We need a six-axis arc-welding robot arm with the torch cable running inside it, on its own pedestal. It is for a group of contract welding plants that run their cells themselves and pay for every repair. Torch cables hanging outside the arm snag on their fixtures. They'd take about 400 a year. I want arm and pedestal built for around 15,000 euros, bought parts included and cabinet excluded.

It has to carry 4 kg at the tool flange and reach 2,008 mm from the first axis to the wrist centre. Speeds are 210°/s on the three main axes, 420 on the next two and 600 on the last. It must repeat within ±0.1 mm, swing at least 300° round its foot and turn the torch a full 360°. It welds with 1.2 mm wire at up to 350 A, three shifts, in spatter and smoke. The wire feeder and the hose package from the welding set need a place too. Whatever wears must be changeable with hand tools while the arm stands in the cell, and the old programs must still fit afterwards. Running into the end of travel shouldn't wreck a main part of the arm.

The cell is fixed. The track carriage has four M16 threads on a 452 mm square and takes 450 kg. The layout puts the centre of the arm's foot 450 mm above the carriage, leaning 15° towards the work. The cabinet feeds 200 V three-phase, 4,650 W of motors in total. The tool flange follows ISO 9409-1-80-6-M8.

The designer's answer:

**What the reach and the lean ask**

I split the reach first. The shoulder stands 185 mm ahead of the first axis (J1), the lower arm is 760 mm, and the forearm runs 1,040 mm from an axis 220 mm above the elbow: 185 + 760 + √(1040² + 220²) = 2,008 mm.

The worst static case is the arm stretched level. With estimated masses of 57 kg (lower arm), 39 kg (elbow and feeder), 14 kg (forearm), 4 kg (wrist) and 4 kg (payload), the shoulder (J2) holds (57×0.35 + 39×0.8 + 14×1.4 + 4×1.85 + 4×2.07) × 9.81 ≈ 850 N m. A spring balancer would relieve it, but it is one more wearing part. A 1.75 kW motor on a 141:1 cycloidal reducer gives 1,000 N m rated, so I leave the balancer out.

The lean loads J1 as well. The same masses about J1 make some 1,060 N m, and sin 15° of that is 275 N m, against 520 N m rated.

For the elbow I consider a parallel link, with the J3 motor down at the shoulder. It saves 8 kg × 0.76 m × 9.81 = 60 N m at J2, which J2 can spare. But a parallelogram locks when it folds flat, and I want 260° at the elbow. So the motor sits on the elbow, and it is the same 1.1 kW size as J1's.

**Getting the cable through**

A 350 A coaxial cable is 18 mm thick, and the wrist motors' wires make a 12 mm bundle beside it. The feeder goes behind the elbow, in line with the forearm. On the pedestal it would need a much longer cable that bends at every main axis. The fourth axis (J4) is a hollow strain wave unit with a 46 mm bore, lined by an acetal sleeve of 39 mm. The last axis (J6) keeps a 27 mm bore.

The usual place for wrist motors is behind the elbow, with concentric shafts through the forearm. Round an 18 mm cable in a 46 mm bore, that leaves 14 mm a side for two tubes, their bearings and the free room that the twisting cable needs, which is too little. A motor directly on J5 would stand out about 65 mm further than the belt case does. So both 150 W motors lie across the rear of a one-sided wrist beam, and belts run forward inside it. J5's belt turns its reducer. J6's belt turns a shaft through the 14 mm bore of that reducer, then a mitre pair and a 40:64 spur pair. Each motor has its own seat, 14 mm apart in depth, so that each belt runs 16.5 mm from its motor's flange. At 30 N a side the shaft sees 60 N, and it allows 78 N at 20 mm.

At the wrist, 4 kg at 250 mm is 9.8 N m, against J5's 16 N m rated.

J1 also has to be hollow, so its motor stands behind the axis and drives a centre gear. The harness rises on the axis itself, with 400 mm standing free on it: 170° / 0.4 m = 425° a metre, where its cables bear 456. Across J2 and J3 the wires hang in free loops of conduit between fixed elbows.

**Speeds against the motors**

J2 needs 35 rpm × 141 = 4,935 of its motor's 5,000 rpm, which is the tightest. J1 needs 35 × 80 × 1.5 = 4,200 and J3 35 × 121 = 4,235. J4 needs 70 × 50 × 1.25 = 4,375, J5 70 × 50 × 28/18 = 5,440 and J6 100 × 30 × 1.6 = 4,800, all of 6,000 rpm.

**Iron low down, aluminium far out**

Base and turret are cast iron, and the lower arm is ductile iron because stops strike it. Iron is stiff and cheap. Base and turret put no load on J2, and the lower arm's weight takes 57 × 0.35 × 9.81 = 196 N m, which J2 can hold. From the elbow outward every kilogram counts: 1 kg at the wrist is 18 N m at J2. So elbow housing, forearm tube (146 mm outside, 6 mm wall), beam and wrist housing are A356.

The cost aim decides the process. Die-casting tools for parts this size have too few castings at 400 a year to pay for them, and weldments would need jigs and still need machining. Sand castings with cores give closed, hollow shapes from cheap patterns. They ask for draft, 3 mm of stock on machined faces and rounded corners. The forearm hub and J6 housing are simple enough to mill from 6061 plate, and flat lids and covers are laser-cut sheet or plate. Pedestal and hose boom are sawn tube and laser-cut plate, welded. The pedestal's top is faced after welding, because the welds pull it.

Motors, reducers, ground gears, belts, seals, feeder, torch neck and shock sensor are bought.

**Crashes and welding current**

J1 to J3 end on replaceable 42CrMo4 pins with a 22 mm neck. J2's peak of 2,700 N m at 165 mm is 16.4 kN, which at 25 mm from the seat bends the neck with 410 N m. J1's 1,500 N m at 144 mm is only 10.4 kN, but it acts 52 mm from the neck's root, which makes 540 N m. The neck yields at about 780 N m (1,045 mm³ × 750 MPa). In a faster blow it bends, and the thicker seat behind it keeps the socket whole. The pins draw out from outside.

The feeder's body is live with the wire. It sits on a 3 mm laminate plate with shoulder bushes round its screws. A laminate ring, 12 mm between faces, does the same for the torch. Otherwise welding current could return through the arm's bearings.

**Putting it together and keeping it running**

The turret is lowered onto the J1 reducer and screwed from below. The lower arm follows, then the elbow, built on a bench with its drives. Then come the hub and tube, and the wrist already fitted to its beam. The finished arm is lowered onto two dowels on the pedestal.

There are two main harnesses, which meet at four plug pairs in the lower arm's upper hub, so a damaged one is changed alone. The covers on the lower arm's hubs and the junction box's lid are split and come off round the wires. The encoder battery has its own lid and is changed with the controller on. Each axis has a gauge hole or slot in both links, so its zero can be found again after a motor change.

**Check against the brief**

The model that follows doesn't yet have the changes I ask for below, under the swing, the torch cable and the end-of-travel crash. It can't be released until these are settled.

- Reach: met, 2,008 mm.
- Payload: met for holding, on estimated masses, with 850 of 1,000 N m at J2.
- Speeds: to be tested. The ratios allow all six, J2 with 1% to spare, but lifting the stretched arm at 210°/s takes 850 × 3.67 = 3.1 kW from a 1.75 kW motor, which it can give only as a short overload; its torque and overload curves must show whether it can, and for how long.
- Power: met, 1.1 + 1.75 + 1.1 + 0.4 + 0.15 + 0.15 = 4.65 kW at 200 V.
- Swing: missed for the stretched arm. The axis turns 340°, but the boom's post stands 660 mm from the foot's centre, about 120° round to one side, and the arm must be drawn in to pass it. The post must move behind the foot, into the 60° that a 300° swing leaves free; how far out it must stand to clear the J3 conduit loop and the folded-back arm's feeder, whether the hose package still reaches, and what the longer carriage plate weighs have to be worked out.
- Torch cable inside: missed over some 110 mm at the feeder and 440 mm beside the wrist beam, where it has only a leather sleeve. It needs a guard there, or the buyer's word that the fixtures stay clear.
- Torch turn: met, 410°. Cable life under that twist is to be tested.
- Wire and current: met by rating at the 1.2 mm tip and the 350 A neck and cable union. The neck's duty cycle at 350 A and the current ratings of feeder and hose package are to be checked, and three shifts in spatter are to be tested.
- Feeder and hose package: met for the feeder, behind the elbow. The hose package hangs from the boom, and its reach is to be checked with the post moved.
- Repeatability of ±0.1 mm: to be tested.
- Mass: estimated at 385 kg of 450; to be weighed.
- Carriage, foot position and tool flange: met as given.
- Wear parts changed in place: to be tested. The wrist belts, stop pins and battery are reached from outside. But the J4 belt runs round the torch cable and the upper harness, which must be drawn out first, and the lower harness's clip inside the base must be reached through the opening behind the connector box.
- Old programs still fitting: to be tested with the gauges.
- End-of-travel crash: the pins hold peak torque by the sum above; the blow at full speed is to be tested. But at the front stop, 294 mm out, J2's neck yields only at 780 / 0.025 × 0.294 ≈ 9,200 N m, and at the rear one, 165 mm out, at some 5,100, while J1's bearings allow 3,920. A weaker neck or softer buffer has to be worked out first.
- Cost: not costed. Sand casting, sheet covers, the shared motor size and the missing balancer serve it, but only a priced parts list can show it.

Weak spots still open:

- When J2 gives its peak at full reach, I estimate 3,700 N m on J1's bearings, which allow 3,920. That is too close for an estimate: I must redo it with weighed masses, and limit J2's peak or fit a larger J1 unit if it fails.
- Folded back from full speed, the elbow may stand 5° past its range, and its junction box touches the lower arm at about 6°. The stop's give has to be worked out, and the pin moved if they can meet.
- J4 and J6 have no hard stops, only the controller's limits. If an overrun can tear the cable or wires, they need stops.
- The J3 conduit loop reaches some 470 mm to the right of the first axis, and fixtures must allow for it. It could snag like the old torch cables, so the buyer must be asked for that room, or the loop drawn in.
- The lifting eyes lie below the centre of gravity, so a third sling round the lower arm is needed. Hung by the eyes alone the arm would tip over, so a sign glued on beside each eye shows the lift with all three slings. The load on each eye is still to be reckoned.

design.py (build123d, millimetres) builds the pieces and their assembly, and ends with product, the parts list, where each made piece names the folder of its shop programs. Its other words: bodies: what moves as one, the first standing still; joins: how the copies of a body hold; joints: a tree, each at 0 in the pose drawn; couples: gears, screws, belts and cables; cables: drawn only; order: each copy with the way it comes from, and how far; show: about six seconds of the product at work; stands: false if it is held, hung or bolted down; mounted: what a wall, door or bench holds; yearly: how many are made in a year; spec: the ratings, loads, sizes and flows of such a product; drives: what moves each axis; tools: tool points with their payload; unit: two parts of one bought reducer or screw; harnesses: wires and cables with their ends, holds and runs, cut to length; tolerances: datums, sizes and fits that matter, by piece. Part 1 of 5:

FILE: design.py
"""Six-axis arc-welding robot, 4 kg at 2,008 mm, with a through-arm torch cable, on a sloping pedestal."""
import math
from collections import namedtuple
from functools import cache

from build123d import *


# ---------------------------------------------------------------- axes
# In each link's frame x points forward, y to the robot's left and z up.
FOOT_HEIGHT, PEDESTAL_TILT = 450, 15
SHOULDER_OUT, SHOULDER_UP = 185, 520
LOWER_ARM, ELBOW_UP, FOREARM, FLANGE_X = 760, 220, 1040, 100
POSE = {"J1": 5, "J2": -32, "J3": 51, "J4": -9, "J5": 56, "J6": 35}
TRAVEL = {"J1": (-170, 170), "J2": (-90, 155), "J3": (-175, 85), "J4": (-155, 155), "J5": (-135, 135), "J6": (-205, 205)}

FLOOR = Location()
BASE = Pos(0, 0, FOOT_HEIGHT) * Rot(0, 0, 180) * Rot(0, PEDESTAL_TILT, 0)
TURRET = BASE * Rot(0, 0, POSE["J1"])
ARM = TURRET * Pos(SHOULDER_OUT, 0, SHOULDER_UP) * Rot(0, POSE["J2"], 0)
ELBOW = ARM * Pos(0, 0, LOWER_ARM) * Rot(0, POSE["J3"], 0)
FORE = ELBOW * Pos(0, 0, ELBOW_UP) * Rot(POSE["J4"], 0, 0)
WRIST = FORE * Pos(FOREARM, 0, 0) * Rot(0, POSE["J5"], 0)
TOOL = WRIST * Rot(POSE["J6"], 0, 0)

# ---------------------------------------------------------------- shop sizes
DRAFT = math.tan(math.radians(1.2))
STOCK = 3  # on cast faces that are machined
LEAD_IN = 0.5  # chamfer of seats
PILOT_PLAY = 0.03  # off the diameter of every spigot
PITCH = {3: 0.5, 4: 0.7, 5: 0.8, 6: 1, 8: 1.25, 10: 1.5, 12: 1.75, 16: 2}
CLEAR = {3: 3.4, 4: 4.5, 5: 5.5, 6: 6.6, 8: 9, 10: 11, 12: 13.5, 16: 18}
CAP_HEAD = {3: (5.5, 2.5), 4: (7, 3), 5: (8.5, 4), 6: (10, 5), 8: (13, 6), 10: (16, 8), 12: (18, 10)}  # ISO 4762: head, key
BUTTON_HEAD = {3: (5.7, 1.65, 2), 4: (7.6, 2.2, 2.5), 5: (9.5, 2.75, 3), 8: (14, 4.4, 5)}  # ISO 7380: head, height, key
WASHER = {4: (4.3, 9, 0.8), 5: (5.3, 10, 1), 6: (6.4, 12, 1.6), 8: (8.4, 16, 1.6), 10: (10.5, 20, 2), 16: (17, 30, 3)}  # ISO 7089: bore, outside, thickness
DRILL_POINT, FACE_MILL, BORING_HEAD = math.tan(math.radians(20)) / 2, 63, 100
UP = (Align.CENTER, Align.CENTER, Align.MIN)
WAYS = {"+X": (1, 0, 0), "-X": (-1, 0, 0), "+Y": (0, 1, 0), "-Y": (0, -1, 0), "+Z": (0, 0, 1), "-Z": (0, 0, -1)}


# ---------------------------------------------------------------- places and outlines
def seat(way, at=(0, 0, 0), spin=0):
    """The place at a point whose z looks the given way."""
    return Plane(at, x_dir=(0, 1, 0) if WAYS[way][0] else (1, 0, 0), z_dir=WAYS[way]).location * Rot(0, 0, spin)


def point(frame, x=0, y=0, z=0):
    return tuple(round(v, 4) for v in (frame * Pos(x, y, z)).position)


def heading(frame, way):
    return tuple(round(v, 6) for v in (frame * Pos(*WAYS.get(way, way))).position - frame.position)


def evenly(count, first=0):
    return [first + 360 * k / count for k in range(count)]


def polar(radius, angle):
    return radius * math.cos(math.radians(angle)), radius * math.sin(math.radians(angle))


def circle_of(way, centre, pcd, angles):
    return [point(seat(way, centre), *polar(pcd / 2, a)) for a in angles]


def on_face(axis, level, spots):
    """Points on the plane axis = level, from their two other coordinates."""
    k = "XYZ".index(axis)
    return [(*s[:k], level, *s[k:]) for s in spots]


def shifted(points, way, by):
    return [tuple(v + by * w for v, w in zip(p, WAYS[way])) for p in points]


def rectangle(u0, u1, v0, v1, r):
    return [(u1 - r, v0 + r, r), (u1 - r, v1 - r, r), (u0 + r, v1 - r, r), (u0 + r, v0 + r, r)]


def square(side, r):
    return rectangle(-side / 2, side / 2, -side / 2, side / 2, r)


def four(half_u, half_v, u=0, v=0):
    return [(u + a * half_u, v + b * half_v) for a in (1, -1) for b in (1, -1)]


def filleted(corners):
    """The outline of a polygon (u, v[, radius]) with its corners rounded."""
    out = []
    for before, here, after in zip(corners[-1:] + corners, corners, corners[1:] + corners):
        r, p = here[2] if len(here) > 2 else 0, Vector(*here[:2])
        a, b = (Vector(*before[:2]) - p).normalized(), (Vector(*after[:2]) - p).normalized()
        centre = p + (a + b) * (r / abs(a.cross(b).Z)) if r else p
        out.append((centre.X, centre.Y, math.copysign(r, b.cross(a).Z)))
    return out


def arcs_of(outline, inset=0):
    """An outline runs anticlockwise like a belt round circles (u, v, r), hollow where r is negative.
    Gives each arc as start, middle, end, centre and radius; straight lines lie between them."""
    rings, normals, arcs = [(u, v, r - inset) for u, v, r in outline], [], []
    for a, b in zip(rings, rings[1:] + rings):
        normals.append(math.atan2(b[1] - a[1], b[0] - a[0]) - math.acos((a[2] - b[2]) / math.dist(a[:2], b[:2])))
    for (u, v, r), first, last in zip(rings, normals[-1:] + normals, normals):
        turn = (last - first) % math.tau if r >= 0 else -((first - last) % math.tau)
        arcs.append((*[(u + r * math.cos(t), v + r * math.sin(t)) for t in (first, first + turn / 2, last)], (u, v), r))
    return arcs


def drawn(outline, place=FLOOR, inset=0):
    arcs, edges = arcs_of(outline, inset), []
    for arc, following in zip(arcs, arcs[1:] + arcs):
        if abs(arc[4]) > 1e-9:
            edges.append(Edge.make_three_point_arc(*arc[:3]))
        edges.append(Edge.make_line(arc[2], following[0]))
    return Face(Wire(edges)).moved(place)


def drafted(outline, place, near, far, inset=0, edge=0, mode=Mode.ADD):
    """Extrudes an outline from near to far above its parting plane, with draft, and rounds the far edge."""
    with BuildPart() as body:
        loft([drawn(outline, place * Pos(0, 0, h), inset + DRAFT * abs(h)) for h in (near, far)], ruled=True)
        if edge:
            fillet(body.faces().sort_by(Axis(place))[-1 if far > near else 0].edges(), edge)
    add(body.part, mode=mode)


def turned(profile, place=FLOOR, mode=Mode.ADD):
    """Revolves a profile of (r, z[, radius]) about the z of a place."""
    revolve(drawn(filleted(list(profile)), place * Plane.XZ.location), Axis(place), mode=mode)


def boss(place, r, near, far, edge=0, mode=Mode.ADD):
    """A round boss with draft, from near to far above its parting plane."""
    turned([(0, near), (r - DRAFT * abs(near), near), (r - DRAFT * abs(far), far, edge), (0, far)], place, mode)


def roof(axis, low, high, mode=Mode.INTERSECT, reach=300):
    """Gives the faces at low and high along X or Z their draft from the parting plane y = 0."""
    lean = DRAFT * reach
    corners = [(high, 0), (high - lean, reach), (low + lean, reach), (low, 0), (low + lean, -reach), (high - lean, -reach)]
    rim = Wire.make_polygon([(h, y, -4 * reach) if axis == "X" else (-4 * reach, y, h) for h, y in corners])
    extrude(Face(rim), 8 * reach, dir=(0, 0, 1) if axis == "X" else (1, 0, 0), mode=mode)


def section(z, x0, x1, y0, y1, radii, slant=0, parting=0, inset=0):
    """A cast section at height z: rounded corners from the front left on, draft from the parting, the front left wall slanting."""
    left, right, front = 2 * DRAFT * (y1 - parting), 2 * DRAFT * (parting - y0), math.tan(math.radians(slant)) * (y1 - parting)
    x0, x1, y0, y1, r = x0 + inset, x1 - inset / math.cos(math.radians(slant)), y0 + inset, y1 - inset, [v - inset for v in radii]
    return drawn(filleted([(x1, parting), (x1 - left - front, y1, r[0]), (x0 + left, y1, r[1]), (x0, parting), (x0 + right, y0, r[2]), (x1 - right, y0, r[3])]), Pos(0, 0, z))


# ---------------------------------------------------------------- machined features
# way: the side from which the tool comes. Flats and bores are placed by their floor, holes by their mouth.
Flat = namedtuple("Flat", "way at size rise corner", defaults=(0,))
Bore = namedtuple("Bore", "way at d rise cored island fit", defaults=(0, 0, False))
Drill = namedtuple("Drill", "way at d depth reamed", defaults=(False,))
Tap = namedtuple("Tap", "way at d depth")
Slot = namedtuple("Slot", "way at d depth run angle")
Back = namedtuple("Back", "way at d rise")  # a screw's seat on the far side of a flange
Plate = namedtuple("Plate", "outline thickness holes windows", defaults=((), ()))  # holes: (u, v, d)


def machine(cuts):
    """Takes the machined features off the part that is being built."""
    for cut in cuts:
        with BuildPart() as tool:
            if isinstance(cut, Flat):
                extrude(drawn(rectangle(-cut.size[0] / 2, cut.size[0] / 2, -cut.size[1] / 2, cut.size[1] / 2, cut.corner)), cut.rise + 1, dir=(0, 0, 1))
            elif isinstance(cut, Back):
                turned([(0, 0), (cut.d / 2, 0), (cut.d / 2, -cut.rise), (0, -cut.rise)])
            elif isinstance(cut, Slot):
                with BuildSketch(Plane.XY.offset(1)):
                    SlotCenterToCenter(cut.run, cut.d, rotation=cut.angle)
                extrude(amount=-cut.depth - 1)
            elif isinstance(cut, Bore):
                r, hub, top = cut.d / 2, cut.island / 2, cut.rise
                if cut.fit and hub:
                    turned([(hub, 0), (r, 0), (r, top + 1), (hub - LEAD_IN - 1, top + 1), (hub, top - LEAD_IN)])
                elif cut.fit:
                    turned([(0, 0), (r, 0), (r, top - LEAD_IN), (r + LEAD_IN + 0.2, top + 0.2), (0, top + 0.2)])
                else:
                    turned([(hub, 0), (r, 0), (r, top + 1), (hub, top + 1)])
            elif isinstance(cut, Tap):
                r, core, deep = cut.d / 2, cut.d - PITCH[cut.d], cut.depth + 2.5 * PITCH[cut.d]
                turned([(0, 0.5), (r, 0.5), (r, -cut.depth), (core / 2, -cut.depth), (core / 2, -deep), (0, -deep - DRILL_POINT * core)])
            else:
                turned([(0, 0.5), (cut.d / 2, 0.5), (cut.d / 2, -cut.depth), (0, -cut.depth - DRILL_POINT * cut.d)])
        with Locations(*[seat(cut.way, p) for p in cut.at]):
            add(tool.part, mode=Mode.SUBTRACT)


# Each axis is set to zero by a gauge that must enter both of its links: a pin 6 h6 for J1, a key 5 h6 for J2 to J6.
# Holes and slots are cut in the set-up of the joint's seat
ZERO_PIN, ZERO_KEY = 6, 5


def zero_slot(way, centre, angle, inner, outer, depth):
    return Slot(way, circle_of(way, centre, inner + outer, [angle]), ZERO_KEY, depth, outer - inner, angle)


def dowel_slot(way, centre, radius, angle, d, depth):
    """Clocks a piece that a spigot or another dowel centres."""
    return Slot(way, circle_of(way, centre, 2 * radius, [angle]), d + PILOT_PLAY, depth, 1, angle)


def holes(spots, d):
    return [(u, v, d) for u, v in spots]


def sheet(plate, cuts=()):
    with BuildPart() as part:
        with BuildSketch():
            if len(plate.outline) == 1:
                Circle(plate.outline[0][2])
            else:
                add(drawn(plate.outline))
            for u, v, d in plate.holes:
                with Locations((u, v)):
                    Circle(d / 2, mode=Mode.SUBTRACT)
            for window in plate.windows:
                add(drawn(window), mode=Mode.SUBTRACT)
        extrude(amount=plate.thickness)
        machine(cuts)
    return part.part


def lathe_part(profile, cuts=()):
    with BuildPart() as part:
        turned(profile)
        machine(cuts)
    return part.part


def casting(skin, rooms, cuts):
    with BuildPart() as part:
        add(skin)
        for room in rooms:
            add(room, mode=Mode.SUBTRACT)
        machine(cuts)
    return part.part


# ================================================================ outer bodies of the links, as cast
SIDE = seat("-Y")  # outlines in x and z; heights on this plane count toward the robot's right
J2_AXIS, J4_AXIS = seat("+Y", (SHOULDER_OUT, 0, SHOULDER_UP)), seat("+X", (0, 0, ELBOW_UP))

# End stops of J1 to J3: a tough steel pin meets a face just past each end of the range, at J2 and J3 through a polyurethane buffer. Its neck springs under
# the drive's peak torque (780 N m of bending at yield) and at full speed takes the blow by bending (1,330 N m), which its thick seat bears elastically.
# Each pin is unscrewed and drawn from outside, with the robot standing
STOP_PIN_D, STOP_SHANK_D, STOP_SOCKET, STOP_OUT, STOP_BOSS_R, OVERRUN = 22, 32, 60, 41, 38, 1.5
KEEPER_REACH, KEEPER_THICK, KEEPER_ANGLES = 36, 2, (-32, 120, 45)  # J2 rear, J2 front, J3
BUFFER_BORE = STOP_PIN_D + 0.1
ARM_BUFFER = 52, 38  # diameter, length
J3_BUFFER_HUB = 44, 20  # diameter, length; its thin tyre passes the blow to the pin before the elbow reaches the lower arm, and the neck under it is free to bend
J2_STOPS = (165, -56), (294, 24)  # rear and front: the pin's distance from the axis, and its angle ahead of the lower arm when they meet


def stop_face(lead, r):
    """A point of the lower arm's face that meets a buffer squarely."""
    return tuple(a + b for a, b in zip(polar(r, 90 - lead), polar(ARM_BUFFER[0] / 2, 90 - lead + math.copysign(90, lead))))


FOOT_SIDE, FOOT_THICK, FOOT_BOLTS = 350, 25, four(150, 150)
BARREL_R, BASE_TOP, NECK_X, NECK_HALF, NECK_TOP = 181, 138, -215, 90, 108
BOX_BACK, BOX_WALL = -316, 6
BOX_OUTLINE, BOX_WINDOW = rectangle(-120, 120, 10, 182, 16), rectangle(-68, 68, 22, 90, 12)


@cache
def base_skin():
    parting = Pos(0, 0, -STOCK)
    with BuildPart() as skin:
        drafted(square(FOOT_SIDE, 24), parting, 0, FOOT_THICK + STOCK + 2, edge=4)
        boss(parting, BARREL_R, 0, BASE_TOP + 2 * STOCK)
        fillet(skin.edges().filter_by(GeomType.CIRCLE).filter_by_position(Axis.Z, FOOT_THICK + 1, FOOT_THICK + 3).group_by(SortBy.RADIUS)[-1], 5)
        drafted(rectangle(NECK_X - STOCK - 2, -120, -NECK_HALF, NECK_HALF, 10), parting, 0, NECK_TOP + STOCK, edge=5)
        drafted(rectangle(150, BARREL_R + 3, -56, 56, 4), parting, 0, FOOT_THICK - 1, edge=2)  # pad at the foot's front
    return skin.part


@cache
def connector_box_skin():
    with BuildPart() as skin:
        drafted(BOX_OUTLINE, seat("+X", (BOX_BACK - STOCK, 0, 0)), 0, NECK_X - BOX_BACK + 2 * STOCK, edge=8)
    return skin.part


DISC_R, DISC_UNDER, TURRET_UNDER, TUB_TOP, TURRET_WALL = 205, 140, 123, 368, 10
SHOULDER_R, SHOULDER_SEAM = 130, -108
TURRET_DOME = [(0, 110), (DISC_R, 110), (DISC_R, 166, 6), (188, 172, 6), (184, 256, 38), (0, 290)]
TUB_ROWS = [  # z, rear, front, right, left, corner radii, slant of the front left wall
    (150, -188, 197, -106, 146, (136, 112, 62, 88), 1),
    (215, -188, 212, -106, 138, (136, 104, 62, 70), 14),
    (280, -188, 237, -106, 132, (140, 96, 62, 55), 29),
    (345, -188, 264, -106, 129, (146, 88, 62, 50), 39),
    (412, -188, 289, -106, 127, (150, 80, 62, 45), 45),
    (474, -188, 302, -106, 126, (152, 76, 62, 42), 47)]
TUB_STEP = filleted([(-260, TUB_TOP + 6, 5), (72, TUB_TOP + 6, 30), (240, 495, 5), (-260, 495, 5)])
TUB_CHEEK = filleted([(-150, 464), (0, 470), (48, 402, 45), (220, 398), (220, 500), (-150, 500)])  # in y and z: the tub's top sweeps up into the shoulder's rim
SHOULDER_OUTLINE = [(SHOULDER_OUT, SHOULDER_UP, SHOULDER_R + 1), (92, 350, 24), (226, 350, 30)]
TURRET_LUG, LUG_FACE = filleted([(170, 190, 12), (312, 268, 14), (318, 340, 14), (262, 384, 12), (170, 384, 12)]), 72
LUG_RECESS = filleted([(268, 254, 5), (304, 274, 6), (300, 300, 10), (256, 290, 14)])
CROWN_LUG, CROWN_FACE = rectangle(SHOULDER_OUT + 18, SHOULDER_OUT + 44, 638, 662, 5), 84
FRONT_PAD_X, SIDE_PAD_Y, SMALL_BOSS = 259, 136, (182, 108, 384)
STOP_NICHE = rectangle(-64, 64, 177, 320, 10)  # in the dome, over the J1 stop pin
JAW_LANDS = rectangle(-120, 120, 260, 320, 10)  # for the vise, on both sides of the niche
J2_PINS = [point(seat("-Y", (SHOULDER_OUT, SHOULDER_SEAM, SHOULDER_UP)), *polar(r, 90 - end - math.copysign(OVERRUN, end) - lead)) for end, (r, lead) in zip(TRAVEL["J2"], J2_STOPS)]


@cache
def turret_skin():
    with BuildPart() as tub:
        turned(TURRET_DOME, Rot(0, 0, 180))
        drafted(STOP_NICHE, SIDE * Pos(0, 0, DISC_R), 0, -105, mode=Mode.SUBTRACT)
        drafted(JAW_LANDS, SIDE * Pos(0, 0, DISC_R), 0, -90, mode=Mode.SUBTRACT)
        loft([section(*row) for row in TUB_ROWS])
        roof("Z", DISC_UNDER - 7, 490)
        extrude(drawn(TUB_CHEEK, seat("+X")), 320, both=True, mode=Mode.SUBTRACT)
        loft([drawn(TUB_STEP, SIDE * Pos(0, 0, h), -DRAFT * abs(h)) for h in (-200, 0, 200)], ruled=True, mode=Mode.SUBTRACT)
    with BuildPart() as spigot:
        turned([(0, 100), (156, 100), (156, 160), (0, 160)])
        roof("Z", TURRET_UNDER - 6, 200)
    with BuildPart() as skin:
        add(tub.part)
        add(spigot.part)
        drafted(SHOULDER_OUTLINE, SIDE, 0, STOCK - SHOULDER_SEAM, edge=4)
        loft([drawn(SHOULDER_OUTLINE, SIDE), drawn(SHOULDER_OUTLINE, SIDE * Pos(0, 0, -7), 8)], ruled=True)
        turned([(0, -17), (103, -17, 6), (111, 8, 20), (123, 130), (0, 130)], J2_AXIS, Mode.SUBTRACT)  # well of the J2 motor
        drafted(CROWN_LUG, SIDE, CROWN_FACE, STOCK - SHOULDER_SEAM - 0.5)
        drafted(rectangle(300, 321, 492, 504, 4), SIDE, 0, 18, edge=2)  # nib on the shoulder's rim
        drafted(TURRET_LUG, SIDE, LUG_FACE, 102, edge=5)
        drafted(LUG_RECESS, SIDE * Pos(0, 0, LUG_FACE - 1), 0, 4, edge=2, mode=Mode.SUBTRACT)
        drafted([(273, 373, 6), (283, 365, 6)], SIDE, LUG_FACE + 2, 95, edge=2)  # nib on the lug
        drafted(rectangle(-166, -144, 150, 218, 6), SIDE, -60, -122, edge=3)  # nib on the disc
        for far in (14, -54):  # pad for a cable bracket
            drafted(rectangle(205, FRONT_PAD_X, 294, 328, 6), SIDE, 0, far, edge=3)
        drafted(rectangle(-112, 24, 252, 366, 14), SIDE, -100, -SIDE_PAD_Y - STOCK, edge=6)
        boss(seat("+Y", (SMALL_BOSS[0], 0, SMALL_BOSS[2])), 13, 60, SMALL_BOSS[1], 3)
    return skin.part


ARM_PARTING, ARM_WALL, ARM_BLEND = -134, 8, 10
HUB2_FACE, HUB2_BACK, HUB3_FACE, HUB3_BACK = -110, -212, -92, -198
ARM_ROWS = [  # z, half width, right, left, corner radius on the right
    (20, 112, -196, -115, 56), (100, 106, -207, -114, 50), (200, 92, -211, -113, 34), (370, 88, -207, -108, 26),
    (550, 85, -202, -100, 26), (650, 87, -197, -97, 32), (745, 90, -180, -98, 42)]
HUB2_PROFILE = [(0, HUB2_FACE + STOCK), (127, HUB2_FACE + STOCK), (128, ARM_PARTING), (127, -158, 30), (100, HUB2_BACK - STOCK, 8), (0, HUB2_BACK - STOCK)]
HUB3_PROFILE = [(0, HUB3_FACE + STOCK), (103, HUB3_FACE + STOCK), (105, ARM_PARTING), (104, -152, 24), (86, HUB3_BACK - STOCK, 8), (0, HUB3_BACK - STOCK)]
ARM_STOP_LUG = filleted([(89, 522, 5), (89, 565, 5), (64, 565, 6), (44, 640, 5), (34, 600, 20), (52, 522, 8)])
REAR_STOP_EAR = filleted([(*stop_face(J2_STOPS[0][1], 110), 3), (-76, 235, 3), (*stop_face(J2_STOPS[0][1], 190), 8)])
FRONT_STOP_WEDGE = filleted([(*stop_face(J2_STOPS[1][1], 240), 3), (*stop_face(J2_STOPS[1][1], 313), 3), (74, 298, 3)])
HUB2_AXIS, HUB3_AXIS = seat("+Y", spin=90), seat("+Y", (0, 0, LOWER_ARM), -90)


def arm_sections(inset=0):
    return [section(z, -half, half, right, left, (18, 18, r, r), parting=ARM_PARTING, inset=inset) for z, half, right, left, r in ARM_ROWS]


@cache
def lower_arm_skin():
    with BuildPart() as skin:
        loft(arm_sections())
        turned(HUB2_PROFILE, HUB2_AXIS)
        turned(HUB3_PROFILE, HUB3_AXIS)
        for z in (0, LOWER_ARM):
            roots = skin.edges().filter_by(GeomType.BSPLINE).filter_by_position(Axis.Z, z - SHOULDER_R, z + SHOULDER_R)
            fillet(roots.sort_by(SortBy.LENGTH)[-1], ARM_BLEND)
        parting = seat("-Y", (0, ARM_PARTING, 0))
        drafted(rectangle(-40, 20, 170, 218, 8), parting, -16, -23.5, edge=2)  # pad for a cable bracket
        drafted(ARM_STOP_LUG, parting, 0, ARM_PARTING - HUB3_FACE + 0.5, edge=3)
        drafted(rectangle(8, 30, 644, 668, 5), parting, -30, ARM_PARTING - HUB3_FACE + 0.5, edge=2)  # zeroing lug
        for outline in (REAR_STOP_EAR, FRONT_STOP_WEDGE):
            for far in (-16, 14):
                drafted(outline, parting, 0, far, edge=2)
    return skin.part


ELBOW_R, ELBOW_SEAM, CASE_BACK, CASE_FRONT, JUNCTION_Y, JUNCTION_TOP = 106, -90, 88, 190, -175, 318
J4_MOTOR_ANGLE, CASE_NOSE_R, J4_BELT_TEETH, J4_TEETH = -20, 54, 100, (40, 50)


def belt_centres(belt_teeth, teeth):
    """Distance between two HTD 5M pulleys."""
    r1, r2 = (5 * n / math.tau for n in teeth)
    c = 2.5 * belt_teeth
    for _ in range(20):
        a = math.asin((r1 - r2) / c)
        c = (5 * belt_teeth - r1 * (math.pi + 2 * a) - r2 * (math.pi - 2 * a)) / (2 * math.cos(a))
    return c


J4_MOTOR = point(J4_AXIS, *polar(belt_centres(J4_BELT_TEETH, J4_TEETH), J4_MOTOR_ANGLE))[1:]
CASE_OUTLINE = [(0, ELBOW_UP, ELBOW_R), (*J4_MOTOR, CASE_NOSE_R)]
NOSE_ROOT, NOSE_FACET = 176, 34  # the gear case's front is bevelled all round the motor's lobe
ELBOW_NECK = [(0, 0, ELBOW_R + 1), (170, 122, 14), (170, 180, 14), (106, 180, 14), (82, 121, -10)]
JUNCTION_OUTLINE = rectangle(93, 185, 212, JUNCTION_TOP + 6, 14)


@cache
def elbow_skin():
    with BuildPart() as case:
        extrude(drawn(CASE_OUTLINE, seat("+X", (CASE_BACK - 10, 0, 0))), NOSE_ROOT - CASE_BACK + 10, dir=(1, 0, 0))
        loft([drawn(CASE_OUTLINE, seat("+X", (x, 0, 0)), inset) for x, inset in ((NOSE_ROOT, 0), (CASE_FRONT + 8, NOSE_FACET))], ruled=True)
        turned([(0, NOSE_ROOT - 5), (ELBOW_R - 1, NOSE_ROOT - 5), (ELBOW_R - 1, CASE_FRONT + 8, 18), (0, CASE_FRONT + 8)], J4_AXIS)
        roof("X", CASE_BACK - 7, CASE_FRONT + 6)
    with BuildPart() as skin:
        add(case.part)
        drafted(rectangle(172, 188, 298, 320, 4), SIDE, 0, 136, edge=3)  # ledge on the junction box
        drafted(ELBOW_NECK, SIDE, 0, STOCK - ELBOW_SEAM, edge=5)
        drafted(ELBOW_NECK, SIDE, 0, -22, edge=7)
        turned([(0, -3), (90, -3, 4), (94, 24), (0, 24)], seat("+Y"), Mode.SUBTRACT)  # well of the J3 motor
        drafted(JUNCTION_OUTLINE, SIDE, 0, STOCK - JUNCTION_Y)
    return skin.part


TUBE_R, TUBE_BORE_R, TUBE_START, TUBE_END, TUBE_FLANGE, FLANGE_SIDE = 73, 67, 214, 620, 14, 150
TUBE_BOLTS = four(64, 64)


@cache
def forearm_tube_skin():
    with BuildPart() as skin:
        turned([(0, TUBE_START), (TUBE_R + 6, TUBE_START), (TUBE_R + 6, TUBE_START + 14), (TUBE_R, TUBE_START + 22, 8), (TUBE_R, TUBE_END - 22, 8),
                (TUBE_R + 6, TUBE_END - 14), (TUBE_R + 6, TUBE_END), (0, TUBE_END)], seat("+X", spin=90))
        Box(3 * TUBE_END, FLANGE_SIDE, 2 * FLANGE_SIDE, mode=Mode.INTERSECT)
        for low, high in ((TUBE_START - 4, TUBE_START + TUBE_FLANGE + 3.5), (TUBE_END - TUBE_FLANGE - 3.5, TUBE_END + 7)):
            half = FLANGE_SIDE / 2
            with BuildPart():
                extrude(section(0, -half - 5, half + 5, -half, half, (14,) * 4).moved(seat("+X", (low - 1, 0, 0), 90)), high - low + 2, dir=(1, 0, 0))
                roof("X", low, high)
    return skin.part


BEAM_INSIDE, BEAM_JOINT, BEAM_OUTSIDE, HUMP_JOINT, HUMP_END, TIP_R, LIGHT_WALL = -81, -112, -143, -6, 20, 50, 6
BEAM_PARTING = seat("-Y", (0, BEAM_JOINT - STOCK, 0))
BEAM_REAR = TUBE_END - 5.8
HUMP_ROWS = [(BEAM_INSIDE - 8, 84), (-68, 46), (-38, 17), (HUMP_JOINT + STOCK, 0)]  # y, and how far the nose sweeps forward into the beam


def beam_outline(rear):
    return [(rear + 14, -70, 14), (655, -54, 30), (860, -196, -190), (FOREARM, 0, TIP_R), (776, 36, 80), (rear + 14, 102, 14)]


def hump_outline(rear, nose=0):
    return [(rear + 14, 44, 14), (762 + nose, 56, 22), (762 + nose / 3, 89, 22), (rear + 14, 100, 14)]


@cache
def wrist_beam_skin():
    depth = BEAM_JOINT - STOCK
    with BuildPart() as flange:
        drafted(rectangle(BEAM_REAR + 0.5, TUBE_END + TUBE_FLANGE + 7, -83, 83, 5), BEAM_PARTING, 0, depth - FLANGE_SIDE / 2)
        extrude(drawn(filleted([(-130, -92), (FLANGE_SIDE / 2, -77, 14), (FLANGE_SIDE / 2, 77, 14), (-130, 92)]), seat("+X", (TUBE_END - 20, -0.5, 0))), 60, dir=(1, 0, 0), mode=Mode.INTERSECT)
    with BuildPart() as collar:
        extrude(drawn([(0, 0, 50), (-84, 52, 4), (-84, -64, 4)], seat("+X", (TUBE_END + 5, 0, 0))), 50, dir=(1, 0, 0))
        extrude(drawn(filleted([(TUBE_END, -95), (TUBE_END + 52, -95), (TUBE_END + 25, -40, 60), (TUBE_END + 21, 55), (TUBE_END, 55)]), Pos(0, 0, -90)), 180, dir=(0, 0, 1), mode=Mode.INTERSECT)
    with BuildPart() as skin:
        drafted(beam_outline(BEAM_REAR), BEAM_PARTING, 0, depth - BEAM_INSIDE, edge=7)
        loft([drawn(hump_outline(BEAM_REAR + 2, nose), seat("-Y", (0, y, 0)), 1 - DRAFT * (HUMP_JOINT + STOCK - y)) for y, nose in HUMP_ROWS])
        add(flange.part)
        add(collar.part)
    return skin.part


@cache
def belt_cover_skin():
    with BuildPart() as skin:
        drafted(beam_outline(TUBE_END + 1), seat("-Y", (0, BEAM_JOINT + STOCK, 0)), 0, BEAM_JOINT + STOCK - BEAM_OUTSIDE, edge=12)
    return skin.part


@cache
def motor_cap_skin():
    with BuildPart() as skin:
        drafted(hump_outline(TUBE_END + 24), seat("-Y", (0, HUMP_JOINT - STOCK, 0)), 0, HUMP_JOINT - STOCK - HUMP_END, inset=1, edge=11)
    return skin.part


WRIST_R, WRIST_BACK, WRIST_SPLIT, WRIST_FRONT, BOSS_INSIDE, BOSS_SEAM = 59, 32, 55, 87, -31, -79
KNUCKLE_OUTLINE, KNUCKLE_COLLAR = [(0, 0, 44.5), (WRIST_BACK + 4, -28.5, 17), (WRIST_BACK + 4, 28.5, 17)], -65
WRIST_OUTLINE = [(0, 0, WRIST_R), (-67, 43, 12), (-67, -43, 12)]


@cache
def wrist_housing_skin():
    with BuildPart() as knuckle:
        extrude(drawn(KNUCKLE_OUTLINE, SIDE * Pos(0, 0, -BOSS_INSIDE - 5)), 60, dir=(0, -1, 0))
        fillet(knuckle.faces().sort_by(Axis.Y)[-1].edges(), 16)
        loft([drawn(KNUCKLE_OUTLINE, seat("-Y", (0, y, 0)), inset) for y, inset in ((KNUCKLE_COLLAR + 3, 0.5), (KNUCKLE_COLLAR, -2.5), (BOSS_SEAM - 7, -2.5))], ruled=True)
        extrude(drawn(filleted([(-60, BOSS_SEAM - 1.5), (60, BOSS_SEAM - 4), (60, BOSS_INSIDE + 4), (-60, BOSS_INSIDE + 1.5)]), Pos(0, 0, -60)), 120, dir=(0, 0, 1), mode=Mode.INTERSECT)
    with BuildPart() as skin:
        drafted([(y - 5 * (y < 0), z, r) for y, z, r in WRIST_OUTLINE], seat("+X", (WRIST_SPLIT + STOCK, 0, 0)), 0, WRIST_BACK - WRIST_SPLIT - STOCK, edge=4)
        add(knuckle.part)
    return skin.part


# A reducer's flange seats on z = 0 and its output looks up. end: where the input ends; hub: diameter, bolt circle, count and thread there.
Reducer = namedtuple("Reducer", "name od flange pcd count screw body depth top out out_z out_pcd out_angles out_screw bore shaft end hub ratio grams")
REDUCERS = {
    "J1": Reducer("cycloidal reducer, hollow, size 120, 81 to 1, 1176 N m, with angular main bearings for 3920 N m", 256, 22, 238, 16, 10, 216, 34, 26, 200, 38, 164, range(-144, 145, 24), 12, 52, 84, 38, (84, 72, 6, 5), 81, (4700, 14700, 2000)),
    "J2": Reducer("cycloidal reducer, size 125, 141 to 1, 1225 N m, with angular main bearings for 3430 N m", 222, 22, 207, 16, 8, 188, 34, 30, 160, 46, 120, evenly(12), 12, 0, 35, -51, None, 141, (5200, 8100, 600)),
    "J3": Reducer("cycloidal reducer, size 40, 121 to 1, 412 N m, with angular main bearings for 1666 N m", 190, 18, 176, 12, 8, 158, 32, 28, 132, 42, 98, evenly(8), 10, 0, 35, -49, None, 121, (3500, 5300, 500)),
    "J4": Reducer("strain wave reducer with through bore 46, size 40, 50 to 1, 137 N m, with crossed roller bearing and input hub", 175, 14, 158, 12, 6, 140, 40, 25, 118, 30, 88, evenly(8), 6, 46, 55, -48, (64, 55, 6, 4), 50, (5236, 1540, 660)),
    "J5": Reducer("strain wave reducer, flat hollow unit 17, 50 to 1, 16 N m, bore 14, with crossed roller bearing", 80, 7, 71, 8, 3, 62, 9, 11, 54, 18, 44, range(60, 301, 48), 4, 14, 20, -14, (32, 25, 4, 3), 50, (330, 190, 60)),
    "J6": Reducer("strain wave reducer, flat hollow unit 25, 30 to 1, 27 N m, bore 37, with crossed roller bearing", 107, 6, 97, 8, 3, 86, 20, 9, 70, 12, 62, evenly(6, 15), 4, 37, 44, -26, (56, 47, 6, 3), 30, (620, 180, 140)),
}
# A motor's flange seats on z = 0 and its shaft looks up. sockets: the way its two sockets look, from a block on its -y side.
Motor = namedtuple("Motor", "name side body length cap flange pilot pilot_h pcd screw shaft shaft_l sockets grams")
MOTORS = {
    "J1": Motor("AC servo motor 130 frame, 200 V, 1.1 kW, 5.3 N m, 5000 rpm, with 24 V brake 8 N m, absolute encoder and oil seal, sockets right", 130, 140, 185, 90, 12, 110, 5, 145, 8, 22, 40, "+X", (6300, 1700)),
    "J2": Motor("AC servo motor 130 frame, 200 V, 1.75 kW, 8.4 N m, 5000 rpm, with 24 V brake 13 N m and absolute encoder", 130, 190, 240, 90, 12, 110, 5, 145, 8, 22, 40, "+Z", (8900, 2600)),
    "J3": Motor("AC servo motor 130 frame, 200 V, 1.1 kW, 5.3 N m, 5000 rpm, with 24 V brake 8 N m and absolute encoder, sockets left", 130, 140, 185, 90, 12, 110, 5, 145, 8, 22, 40, "-X", (6300, 1700)),
    "J4": Motor("AC servo motor 60 frame, 200 V, 400 W, 1.27 N m, 6000 rpm, with 24 V brake 1.3 N m and absolute encoder", 60, 112, 135, 54, 7, 50, 3, 70, 5, 14, 40, "-X", (1350, 350)),
    "Wrist": Motor("AC servo motor 40 frame, 200 V, 150 W, 0.48 N m, 6000 rpm, with 24 V brake 0.48 N m and absolute encoder", 40, 100, 104, 34, 8, 30, 2.5, 46, 4, 8, 30, "+Z", (620, 130)),
}
KEYS = {22: (6, 13.5, 13.8), 14: (5, 9, 9.3), 8: (2, 4.8, 5)}  # DIN 6885, by shaft: width, top of the key and floor of the hub's keyway from the axis
INPUT_BORE, INPUT_GRIP, SHAFT_THREAD, GEAR_PILOT = 33, 48, 16, 60
RUNNING_GAP, O_RING_CORD, O_RING_GROOVE = 0.3, 2, (2.7, 1.6)
J1_CASE_PORT = (0, (PILOT_PLAY - REDUCERS["J1"].body) / 2, -11)  # M6, for grease


def ring_of_holes(z, pcd, angles, d, depth):
    with Locations(*[(*polar(pcd / 2, a), z) for a in angles]):
        Cylinder(d / 2, depth, align=UP, mode=Mode.SUBTRACT)


def keyway(shaft, z, length):
    width, _, floor = KEYS[shaft]
    with Locations((floor / 2, 0, z)):
        Box(floor, width, length, align=UP, mode=Mode.SUBTRACT)


def o_ring_radii(unit):
    """Both rings lie inside their bolt circles."""
    return unit.body / 2 + 2, (unit.out_pcd - unit.out_screw) / 2 - 5


def o_ring_groove(r, z):
    width, depth = O_RING_GROOVE
    turned([(r - width / 2, z - depth), (r + width / 2, z - depth), (r + width / 2, z + depth), (r - width / 2, z + depth)], mode=Mode.SUBTRACT)


def case_angles(unit):
    return evenly(unit.count, 180 / unit.count)


def carrier_wall(unit, gap=0):
    """The output member's outside, from the bottom up, with the rib that the main bearings hold."""
    r, low = (unit.out - PILOT_PLAY) / 2 + gap, -unit.depth if "cycloidal" in unit.name else 2
    return [(r, low - gap), (r, 3 - gap), (r + 2, 3 - gap), (r + 2, unit.flange - 1 + gap), (r, unit.flange - 1 + gap), (r, unit.out_z - LEAD_IN), (r - LEAD_IN, unit.out_z)]


def make_reducer_case(unit):
    r, wall = (unit.body - PILOT_PLAY) / 2, carrier_wall(unit, RUNNING_GAP)
    with BuildPart() as case:
        turned([(unit.shaft / 2 + RUNNING_GAP, -unit.depth), (r - 1, -unit.depth), (r, 1 - unit.depth), (r, 0), (unit.od / 2, 0), (unit.od / 2, unit.flange),
                (r, unit.flange), (r, unit.top), (unit.shaft / 2 + RUNNING_GAP, unit.top)])
        turned([(0, wall[0][1]), *wall, (0, unit.out_z)], mode=Mode.SUBTRACT)
        ring_of_holes(0, unit.pcd, case_angles(unit), CLEAR[unit.screw], unit.flange)
        if "cycloidal" in unit.name:
            o_ring_groove(o_ring_radii(unit)[0], 0)
        if unit is REDUCERS["J1"]:
            turned([(0, 1), (3, 1), (3, -9), (0, -9)], seat("-Y", J1_CASE_PORT), Mode.SUBTRACT)
    return case.part


def out_thread(unit):
    return 2 * unit.out_screw


def input_rib(unit, gap=0):
    """Where the unit's own bearings hold a hollow input shaft."""
    return [(unit.shaft / 2 - 1, 8 - gap), (unit.shaft / 2 + 1 + gap, 8 - gap), (unit.shaft / 2 + 1 + gap, 11 + gap), (unit.shaft / 2 - 1, 11 + gap)]


def make_reducer_output(unit):
    r, wall = unit.shaft / 2 + RUNNING_GAP, carrier_wall(unit)
    with BuildPart() as carrier:
        turned([(r, wall[0][1]), *wall, (r, unit.out_z)])
        if unit.hub:
            turned(input_rib(unit, RUNNING_GAP), mode=Mode.SUBTRACT)
        if unit is REDUCERS["J1"]:  # bolted through from below
            ring_of_holes(-unit.depth, unit.out_pcd, unit.out_angles, CLEAR[unit.out_screw], unit.depth + unit.out_z)
            ring_of_holes(-unit.depth, unit.out_pcd, unit.out_angles, 20, unit.out_screw + 1)
        else:
            ring_of_holes(unit.out_z - out_thread(unit), unit.out_pcd, unit.out_angles, unit.out_screw, out_thread(unit))
        if "cycloidal" in unit.name:
            o_ring_groove(o_ring_radii(unit)[1], unit.out_z)
    return carrier.part


def make_reducer_input(unit):
    r, bore = unit.shaft / 2, unit.bore / 2
    with BuildPart() as shaft:
        if not unit.hub:  # input gear: keyed on the motor's shaft and held by a draw bolt
            turned([(11.5, unit.end), (r - 1, unit.end), (r, unit.end + 1), (r, unit.end + INPUT_BORE + INPUT_GRIP), (3.3, unit.end + INPUT_BORE + INPUT_GRIP),
                    (3.3, unit.end + INPUT_BORE), (11, unit.end + INPUT_BORE), (11, unit.end + 0.5)])
            keyway(22, unit.end, INPUT_BORE)
        else:
            d, pcd, count, screw = unit.hub
            if unit.end > 0:
                turned([(bore, -unit.depth), (r, -unit.depth), (r, unit.end), (GEAR_PILOT / 2, unit.end), (GEAR_PILOT / 2, unit.end - 4), (bore, unit.end - 4)])
            else:
                turned([(bore, unit.end), ((d - PILOT_PLAY) / 2, unit.end), ((d - PILOT_PLAY) / 2, -unit.depth - 0.4), (r, -unit.depth - 0.4), (r, unit.out_z - 1), (bore, unit.out_z - 1)])
            turned(input_rib(unit))
            ring_of_holes(unit.end - hub_thread(unit), pcd, evenly(count), screw, 2 * hub_thread(unit))
    return shaft.part


def hub_thread(unit):
    return 10 if unit.end > 0 else -unit.end - unit.depth - 0.4


def motor_sockets(motor):
    """Mouths of the power and the encoder socket, and the size and middle of the block that carries them."""
    if motor.side < 60:
        y, z = -motor.side / 2 - 5, 12 - motor.body
        return (-8, y, z), (9, y, z), (34, 10, 12), (0, y, z - 6)
    y, z = -motor.side / 2 - 14, 28 - motor.body
    if motor.sockets == "+Z":
        return (-13, y, z), (13, y, z), (52, 28, 26), (0, y, z - 13)
    x = 13 * WAYS[motor.sockets][0]
    return (x, y, z + 13), (x, y, z - 13), (26, 28, 52), (0, y, z)


def motor_angles(motor):
    return evenly(2 if motor.side < 60 else 4, 45)


def make_motor_stator(motor):
    half, corner, pilot = motor.side / 2, motor.side / 10, (motor.pilot - PILOT_PLAY) / 2
    with BuildPart() as case:
        with BuildSketch():
            frame = Rectangle(motor.side, motor.side)
            chamfer(frame.vertices(), corner * 0.8)
        extrude(amount=-motor.body)
        if motor.side >= 60:
            with BuildSketch(Plane.XY.offset(-motor.flange)):  # flutes for the screws and their key
                with PolarLocations(half * math.sqrt(2), 4, 45, rotate=False):
                    flute = 2 * (half - motor.pcd / 2 / math.sqrt(2)) + CAP_HEAD[motor.screw][0] + 2
                    RectangleRounded(flute, flute, motor.screw * 0.8)
            extrude(amount=-motor.body, mode=Mode.SUBTRACT)
            with BuildSketch(Plane.XY.offset(-0.7 * motor.body)):  # joint between stator and brake
                Rectangle(motor.side + 2, motor.side + 2)
                Rectangle(motor.side - 2, motor.side - 2, mode=Mode.SUBTRACT)
            extrude(amount=1, mode=Mode.SUBTRACT)
        rim, high = motor.cap / 2, motor.length - motor.body
        turned([(0, -motor.body), (rim * 1.1, -motor.body), (rim * 1.1, -motor.body - high / 4), (rim, -motor.body - high / 3), (rim, -motor.length, high / 8), (0, -motor.length)])
        turned([(0, 0), (pilot, 0), (pilot, motor.pilot_h - LEAD_IN), (pilot - LEAD_IN, motor.pilot_h), (0, motor.pilot_h)])
        with Locations(motor_sockets(motor)[3]):
            Box(*motor_sockets(motor)[2])
        turned(rotor_profile(motor, RUNNING_GAP), mode=Mode.SUBTRACT)
        ring_of_holes(-motor.flange, motor.pcd, motor_angles(motor), CLEAR[motor.screw] if motor.side >= 60 else motor.screw, motor.flange)
    return case.part


def rotor_profile(motor, gap=0):
    """Shaft, magnet drum, brake disc and encoder disc."""
    r, side, out = motor.shaft / 2 + gap / 6, motor.side, []
    for radius, front, back in ((0.29 * side, 0.14 * motor.body, 0.66 * motor.body), (0.34 * side, 0.8 * motor.body, 0.83 * motor.body), (0.22 * side, 0.93 * motor.length, 0.94 * motor.length)):
        out += [(r, gap - front), (radius + gap, gap - front), (radius + gap, -gap - back), (r, -gap - back)]
    return [(0, motor.shaft_l), (r - LEAD_IN, motor.shaft_l), (r, motor.shaft_l - LEAD_IN), *out[:-1], (0, out[-1][1])]


def make_motor_rotor(motor):
    with BuildPart() as rotor:
        turned(rotor_profile(motor))
        width, top, _ = KEYS[motor.shaft]
        with Locations((top / 2, 0, 9)):
            Box(top, width, motor.shaft_l - 11, align=UP)
        if motor.shaft == 22:
            ring_of_holes(motor.shaft_l - SHAFT_THREAD, 0, [0], 6, SHAFT_THREAD)
    return rotor.part


# Where the units sit
J1_SEAT, J1_MOTOR_Z, J1_MODULE, J1_TEETH = 88, 174, 2, (40, 60)
J1_MOTOR_X = -J1_MODULE * sum(J1_TEETH) / 2
J2_SEAT, J2_MOTOR_Y, J3_SEAT, J3_MOTOR_Y = -78, -20, -62, -6
J4_SEAT, CASE_COVER_THICK, MOTOR_PLATE_THICK, J4_BELT_X = 164, 10, 6, 108.5
CASE_OUTSIDE = CASE_BACK - CASE_COVER_THICK
J5_SEAT, J5_BELT_Y, J6_BELT_Y, BELT_SLOPE = -92, -109.5, -123.5, 12.3
BELT_OVERHANG, MOTOR_FLOOR = 16.5, 5  # each wrist motor has its own seat, so that its belt runs this near its flange; the motors allow 78 N at 20 mm
J5_MOTOR_Y, J6_MOTOR_Y = J5_BELT_Y + BELT_OVERHANG, J6_BELT_Y + BELT_OVERHANG
J5_BELT_TEETH, J5_TEETH, J6_BELT_TEETH, J6_TEETH = 145, (18, 28), 165, (18, 18)
J6_SEAT, J6_MODULE, J6_GEAR_TEETH, MITRE_TEETH = 76, 1, (40, 64), 20
TRANSFER_Y = -J6_MODULE * sum(J6_GEAR_TEETH) / 2
J5_MOTOR, J6_MOTOR = [(FOREARM + x, z) for x, z in (polar(belt_centres(*belt), 180 - BELT_SLOPE) for belt in ((J5_BELT_TEETH, J5_TEETH), (J6_BELT_TEETH, J6_TEETH)))]
J5_MOTOR_AT, J6_MOTOR_AT = on_face("Y", J5_MOTOR_Y, [J5_MOTOR]) + on_face("Y", J6_MOTOR_Y, [J6_MOTOR])
REDUCER_SEATS = {"J1": ("+Z", (0, 0, J1_SEAT)), "J2": ("-Y", (SHOULDER_OUT, J2_SEAT, SHOULDER_UP)), "J3": ("-Y", (0, J3_SEAT, 0)),
                 "J4": ("+X", (J4_SEAT, 0, ELBOW_UP)), "J5": ("+Y", (FOREARM, J5_SEAT, 0)), "J6": ("+X", (J6_SEAT, 0, 0))}
R1, R2, R3, R4, R5, R6 = REDUCERS.values()
J1_FACE, J2_FACE, J3_FACE, J4_FACE, J5_FACE, J6_FACE = J1_SEAT + R1.out_z, J2_SEAT - R2.out_z, J3_SEAT - R3.out_z, J4_SEAT + R4.out_z, J5_SEAT + R5.out_z, J6_SEAT + R6.out_z


def case_holes(joint):
    return circle_of(*REDUCER_SEATS[joint], REDUCERS[joint].pcd, case_angles(REDUCERS[joint]))


def motor_holes(motor, way, centre, spin=0):
    return circle_of(way, centre, motor.pcd, [a + spin for a in motor_angles(motor)])


# ================================================================ castings: cores and machined features
STOP_RADIUS, FOOT_DOWEL_R = 144, 158
# The J1 pin meets a steel block, whose foot is sunk and screwed into a boss of the base's floor.
STOP_BLOCK_AT, STOP_FOOT, STOP_FOOT_R, STOP_BLADE = (0, STOP_RADIUS, 74), (84, 28, 20), 8, (20, 22, 5)  # blade: thickness, height, root radius
STOP_BLOCK_HOLES = [(-29, 0), (29, 0)]
STOP_BLOCK_SCREWS = [point(Pos(*STOP_BLOCK_AT), *spot) for spot in STOP_BLOCK_HOLES]
CLIP_BORE, CLIP_R, CLIP_REACH, CLIP_TAB, CLIP_WIDE = 22, 13.8, 20, 2.2, 17.4  # rubber-lined P-clip with long legs, whose screw goes in straight past the loop
BOX_SCREWS = four(81, 21, v=67)
PANEL_SCREWS = [*four(110, 76, v=96), (0, 19), (0, 173)]
BOX_FLOOR, BOARD_AT, BOARD_SIZE, BOARD_HOLES = NECK_X - 13, (-38, 126), (76, 44), four(33, 17)
BOARD_POSTS = [(BOARD_AT[0] + u, BOARD_AT[1] + v) for u, v in BOARD_HOLES]
BOX_EARTHS, BOX_TERMINAL, BOX_TOP_SCREWS = [(BOX_FLOOR, y, 67) for y in (-84, 84)], (-278, 118, 36), [(-258, y, 179.5) for y in (-87, 87)]
BASE_CLIP, SIGHT_HOLE, J1_ZERO = (-124, CLIP_REACH, 45), (177, 0, 127), (-196, 20)
# Grease goes in on one side of each cycloidal reducer and comes out on the other.
J1_INLET, J1_OUTLET, GREASE_TUBE = (0, J1_CASE_PORT[1], J1_SEAT + J1_CASE_PORT[2]), (-DISC_R, 0, 152), 84

@cache
def base_core():
    with BuildPart() as core:
        turned([(0, -40), (138, -40), (140, -STOCK), (140, 20, 5), (166, 34, 10), (166, 66, 8), (101, 66), (101, J1_SEAT + STOCK), (165, J1_SEAT + STOCK, 5), (163, BASE_TOP + STOCK), (160, 175), (0, 175)])
        extrude(drawn(rectangle(-55, 55, 20, 60, 10), seat("+X", (-250, 0, 0))), 140, dir=(1, 0, 0))
        extrude(drawn(rectangle(-70, 70, 16, 92, 12), seat("+X", (-250, 0, 0))), 66, dir=(1, 0, 0))
        drafted(rectangle(-54, 54, 124, 180, 12), Pos(0, 0, 70), 0, -26, edge=6, mode=Mode.SUBTRACT)  # under the stop block
        drafted(rectangle(BASE_CLIP[0] - 11, BASE_CLIP[0] + 11, -8, 30, 8), Pos(0, 0, 70), 0, BASE_CLIP[2] - STOCK - 70, mode=Mode.SUBTRACT)
    return core.part


BASE_CUTS = [
    Flat("-Z", [(-20, 0, 0)], (410, 368), STOCK),
    Flat("-Z", [(0, y, 3) for y in (-152, 152)], (170, 84), 3, 10), Drill("-Z", on_face("Z", 0, FOOT_BOLTS), 18, FOOT_THICK + 4),
    Drill("-Z", [(FOOT_DOWEL_R, 0, 0)], 12, 15, True), dowel_slot("-Z", (0, 0, 0), FOOT_DOWEL_R, 180, 12, 13),
    Flat("-Z", [(BASE_CLIP[0], 11, BASE_CLIP[2])], (24, 42), STOCK, 8), Tap("-Z", [BASE_CLIP], 6, 12),
    Bore("+Z", [(0, 0, BASE_TOP)], 2 * BARREL_R + 4, STOCK, cored=320),
    Bore("+Z", on_face("Z", FOOT_THICK, FOOT_BOLTS), 34, 2),
    Bore("+Z", [(0, 0, J1_SEAT)], R1.od + 6, STOCK, cored=200),
    Bore("+Z", [(0, 0, J1_SEAT - 24)], R1.body, 24, cored=200, fit=True),
    Tap("+Z", case_holes("J1"), R1.screw, 25), Drill("+Z", [(*J1_ZERO, NECK_TOP)], ZERO_PIN, 11, True),
    Flat("+Z", [STOP_BLOCK_AT], (STOP_FOOT[0] + 0.1, STOP_FOOT[1] + 0.1), STOP_FOOT[2], STOP_FOOT_R), Tap("+Z", STOP_BLOCK_SCREWS, 10, 18),
    Flat("-X", [(NECK_X, 0, 54)], (190, 120), 5), Tap("-X", on_face("X", NECK_X, BOX_SCREWS), 6, 14),
    Bore("+X", [SIGHT_HOLE], 16, 2), Tap("+X", [SIGHT_HOLE], 8, 18)]
BASE_SIDE_HOLES = [Drill("-Y", [(0, 1.7 - BARREL_R, J1_INLET[2])], 10.5, 74)]


def make_base():
    return casting(base_skin(), [base_core()], BASE_CUTS + BASE_SIDE_HOLES)


@cache
def connector_box_room():
    parting, deep = seat("+X", (BOX_BACK - STOCK, 0, 0)), BOX_FLOOR - BOX_BACK + 1
    with BuildPart() as room:
        drafted(BOX_OUTLINE, parting, 0, deep, BOX_WALL, 4)
        for y, z in PANEL_SCREWS:
            turned([(0, 0), (7, 0), (7 + DRAFT * 1.2 * deep, deep), (0, deep)], parting * Pos(y, z), Mode.SUBTRACT)
        for _, y, z in (BOX_TERMINAL, *BOX_TOP_SCREWS):
            turned([(0, 22), (13, 22, 5), (13 + DRAFT * deep, deep), (0, deep)], parting * Pos(y, z), Mode.SUBTRACT)
        drafted(BOX_WINDOW, parting, deep - 2, deep + 21)
    return room.part


CONNECTOR_BOX_CUTS = [
    Flat("-X", [(BOX_BACK, 0, 96)], (246, 178), STOCK), Tap("-X", on_face("X", BOX_BACK, PANEL_SCREWS), 5, 13),
    Bore("-X", on_face("X", BOX_FLOOR, BOX_SCREWS), 16, 2), Drill("-X", on_face("X", BOX_FLOOR, BOX_SCREWS), CLEAR[6], 14),
    Flat("-X", [(BOX_FLOOR, *BOARD_AT)], (88, 52), 2, 10), Tap("-X", on_face("X", BOX_FLOOR, BOARD_POSTS), 3, 8),
    Bore("-X", BOX_EARTHS, 22, 2), Tap("-X", BOX_EARTHS, 5, 8.5),
    Bore("+Y", [BOX_TERMINAL], 16, 2), Tap("+Y", [BOX_TERMINAL], 5, 8.5), Bore("+Z", BOX_TOP_SCREWS, 11, 2), Tap("+Z", BOX_TOP_SCREWS, 4, 7.5),
    Flat("+X", [(NECK_X, 0, 96)], (246, 178), STOCK)]


def make_connector_box():
    return casting(connector_box_skin(), [connector_box_room()], CONNECTOR_BOX_CUTS)


TUB_FLOOR, GEAR_ROOF = 164, 153
TUB_MOUTH = [(9, -56, 32), (9, 76, 32), (-112, 48, 60), (-132, -44, 40)]
TURRET_COVER_SCREWS = [(-110, -94), (36, -94), (36, 116), (-85, 118), (-180, 0)]
J1_PILOT_DEEP = MOTORS["J1"].pilot_h + O_RING_GROOVE[1]  # an O-ring lies under the motor's pilot
MAST_Y, TURRET_GLAND = -50, (120, SHOULDER_SEAM, 305)
MAST_SCREWS = [(x, MAST_Y, J1_MOTOR_Z) for x in (-11, -24)]
# J2 and J3 are each crossed by a free loop of conduit between two fixed elbows, which lean these ways from their link's x toward z.
LEANS = {"Turret": -135, "Shoulder cover": 210, "Elbow cover": 155, "Junction lid": 0}
GLAND_HOLE, GLAND_FLANGE, GLAND_PCD, GLAND_ANGLES = 44, 66, 56, (90, 270)  # the hole passes the harness's plugs
J1_SLEEVE_SCREWS = circle_of("+Z", (0, 0, J1_MOTOR_Z), 60, evenly(3, 60))
J2_INLET, J1_PIN = (SHOULDER_OUT, J2_MOTOR_Y, SHOULDER_UP + 84), (0, -STOP_RADIUS, 174)
J1_PIN_SEAT, J1_PIN_FLANGE, J1_PIN_LONG = (50, 25), (92, 60, 14), 75  # seat: bore, length; flange: diameter, across flats, thickness
J1_PIN_HOLES = four(32, 18.5)
J1_PIN_SCREWS = [point(Pos(*J1_PIN), *spot) for spot in J1_PIN_HOLES]
J2_ZERO, J2_ZERO_ANGLES, J3_ZERO_ANGLE, J4_ZERO_ANGLE, J6_ZERO_ANGLE = (122, 134, 10), (0, 32), 80, 210, 105
# The eyes lie below and behind the centre of gravity: the arm is lifted by three slings, the third choked round the lower arm above its shoulder, and never by the eyes alone.
EYE_X, EYE_Z, EYE_BOSS_Y = -84, 346, -116
EYE_BOLTS = {"+Y": (EYE_X, SIDE_PAD_Y, EYE_Z), "-Y": (EYE_X, EYE_BOSS_Y, EYE_Z)}
LIFTING_SIGNS = {"+Y": (-43, SIDE_PAD_Y, 322), "-Y": (-43, TUB_ROWS[0][3], 322)}  # beside the eyes, on the side pad and on the tub's flat right wall


def keeper_screw(pin, angle, reach=KEEPER_REACH):
    return point(seat("-Y", pin, angle), reach)


J2_KEEPER_SCREWS = [keeper_screw(*pin) for pin in zip(J2_PINS, KEEPER_ANGLES)]


@cache
def turret_core():
    with BuildPart() as dome:
        turned([(0, 150), (177, 150), (174, 248, 34), (0, 279)])
        extrude(drawn(rectangle(-74, 74, -220, -80, 10), Pos(0, 0, 140)), 160, dir=(0, 0, 1), mode=Mode.SUBTRACT)
    with BuildPart() as room:
        loft([section(*row, inset=TURRET_WALL) for row in TUB_ROWS])
        add(dome.part)
        with Locations((0, 0, TUB_FLOOR)):
            Box(700, 500, TUB_TOP + 22 - TUB_FLOOR, align=UP, mode=Mode.INTERSECT)
        extrude(drawn(TUB_STEP, SIDE * Pos(0, 0, -200), -20), 400, dir=(0, -1, 0), mode=Mode.SUBTRACT)
        extrude(drawn(rectangle(-162, 38, -66, 66, 22), Pos(0, 0, 150)), J1_MOTOR_Z + STOCK - 150, dir=(0, 0, 1), mode=Mode.SUBTRACT)  # motor pad
        extrude(drawn(TUB_MOUTH, Pos(0, 0, 330)), 80, dir=(0, 0, 1))
        extrude(drawn(rectangle(106, 222, -94, -16, 14), Pos(0, 0, 330)), 66, dir=(0, 0, 1))
        turned([(0, 80), (60, 80), (60, GEAR_ROOF - STOCK, 4), (21, GEAR_ROOF - STOCK), (21, 190), (0, 190)])
        for (x, _, z), (u, v, r) in zip(J2_PINS, ((-10, 40, 30), (50, 10, 44))):  # the J2 stop pins' bosses run into the corners
            drafted([(x, z, STOP_BOSS_R), (x + u, z + v, r)], SIDE * Pos(0, 0, -SHOULDER_SEAM), 0, -STOP_SOCKET - 14, edge=8, mode=Mode.SUBTRACT)
        for at in J2_KEEPER_SCREWS:
            boss(seat("+Y", at), 10, 0, 22, 4, Mode.SUBTRACT)
    return room.part


def stop_sockets(mouths, keeper_screws):
    return [Bore("-Y", shifted(mouths, "+Y", STOP_SOCKET), STOP_SHANK_D, STOP_SOCKET, fit=True), Tap("-Y", keeper_screws, 6, 12)]


def gland_seat(way, at, rise, spin=0):
    return [Bore(way, [at], GLAND_FLANGE + 4, rise), Bore(way, shifted([at], way, -15), GLAND_HOLE, 15), Tap(way, circle_of(way, at, GLAND_PCD, [a + spin for a in GLAND_ANGLES]), 4, 7.5)]


def main_drive_cuts(joint, x, z, motor_y, seam):
    """Motor seat, seal seat and reducer seat of J2 or J3."""
    unit, motor, level = REDUCERS[joint], MOTORS[joint], REDUCER_SEATS[joint][1][1]
    return [Bore("-Y", [(x, level, z)], unit.od + 3, level - seam, cored=unit.body - 12),
            Bore("-Y", [(x, level + unit.depth + 2, z)], unit.body - 8, STOCK),
            Bore("-Y", [(x, level + unit.depth + 2, z)], unit.body, unit.depth + 2, cored=unit.body - 14, fit=True),
            Tap("-Y", case_holes(joint), unit.screw, 20),
            Bore("+Y", [(x, motor_y, z)], unit.body + 2 if joint == "J2" else 176, STOCK),
            Bore("+Y", [(x, motor_y - 7, z)], motor.pilot, 7, fit=True), Bore("+Y", [(x, motor_y - 16, z)], 52, 9, fit=True), Bore("+Y", [(x, motor_y - 23, z)], 40, 7),
            Tap("+Y", motor_holes(motor, "+Y", (x, motor_y, z)), motor.screw, 15)]


def reducer_well(joint, x, z, seam):
    unit, level = REDUCERS[joint], REDUCER_SEATS[joint][1][1] - STOCK
    with BuildPart() as well:
        turned([(0, seam - STOCK), (unit.od / 2 - 1, seam - STOCK), (unit.od / 2 - 2, level, 3), (unit.body / 2 - 3, level), (unit.body / 2 - 4, level + unit.depth + 2, 3), (0, level + unit.depth + 2)], seat("+Y", (x, 0, z)))
    return well.part
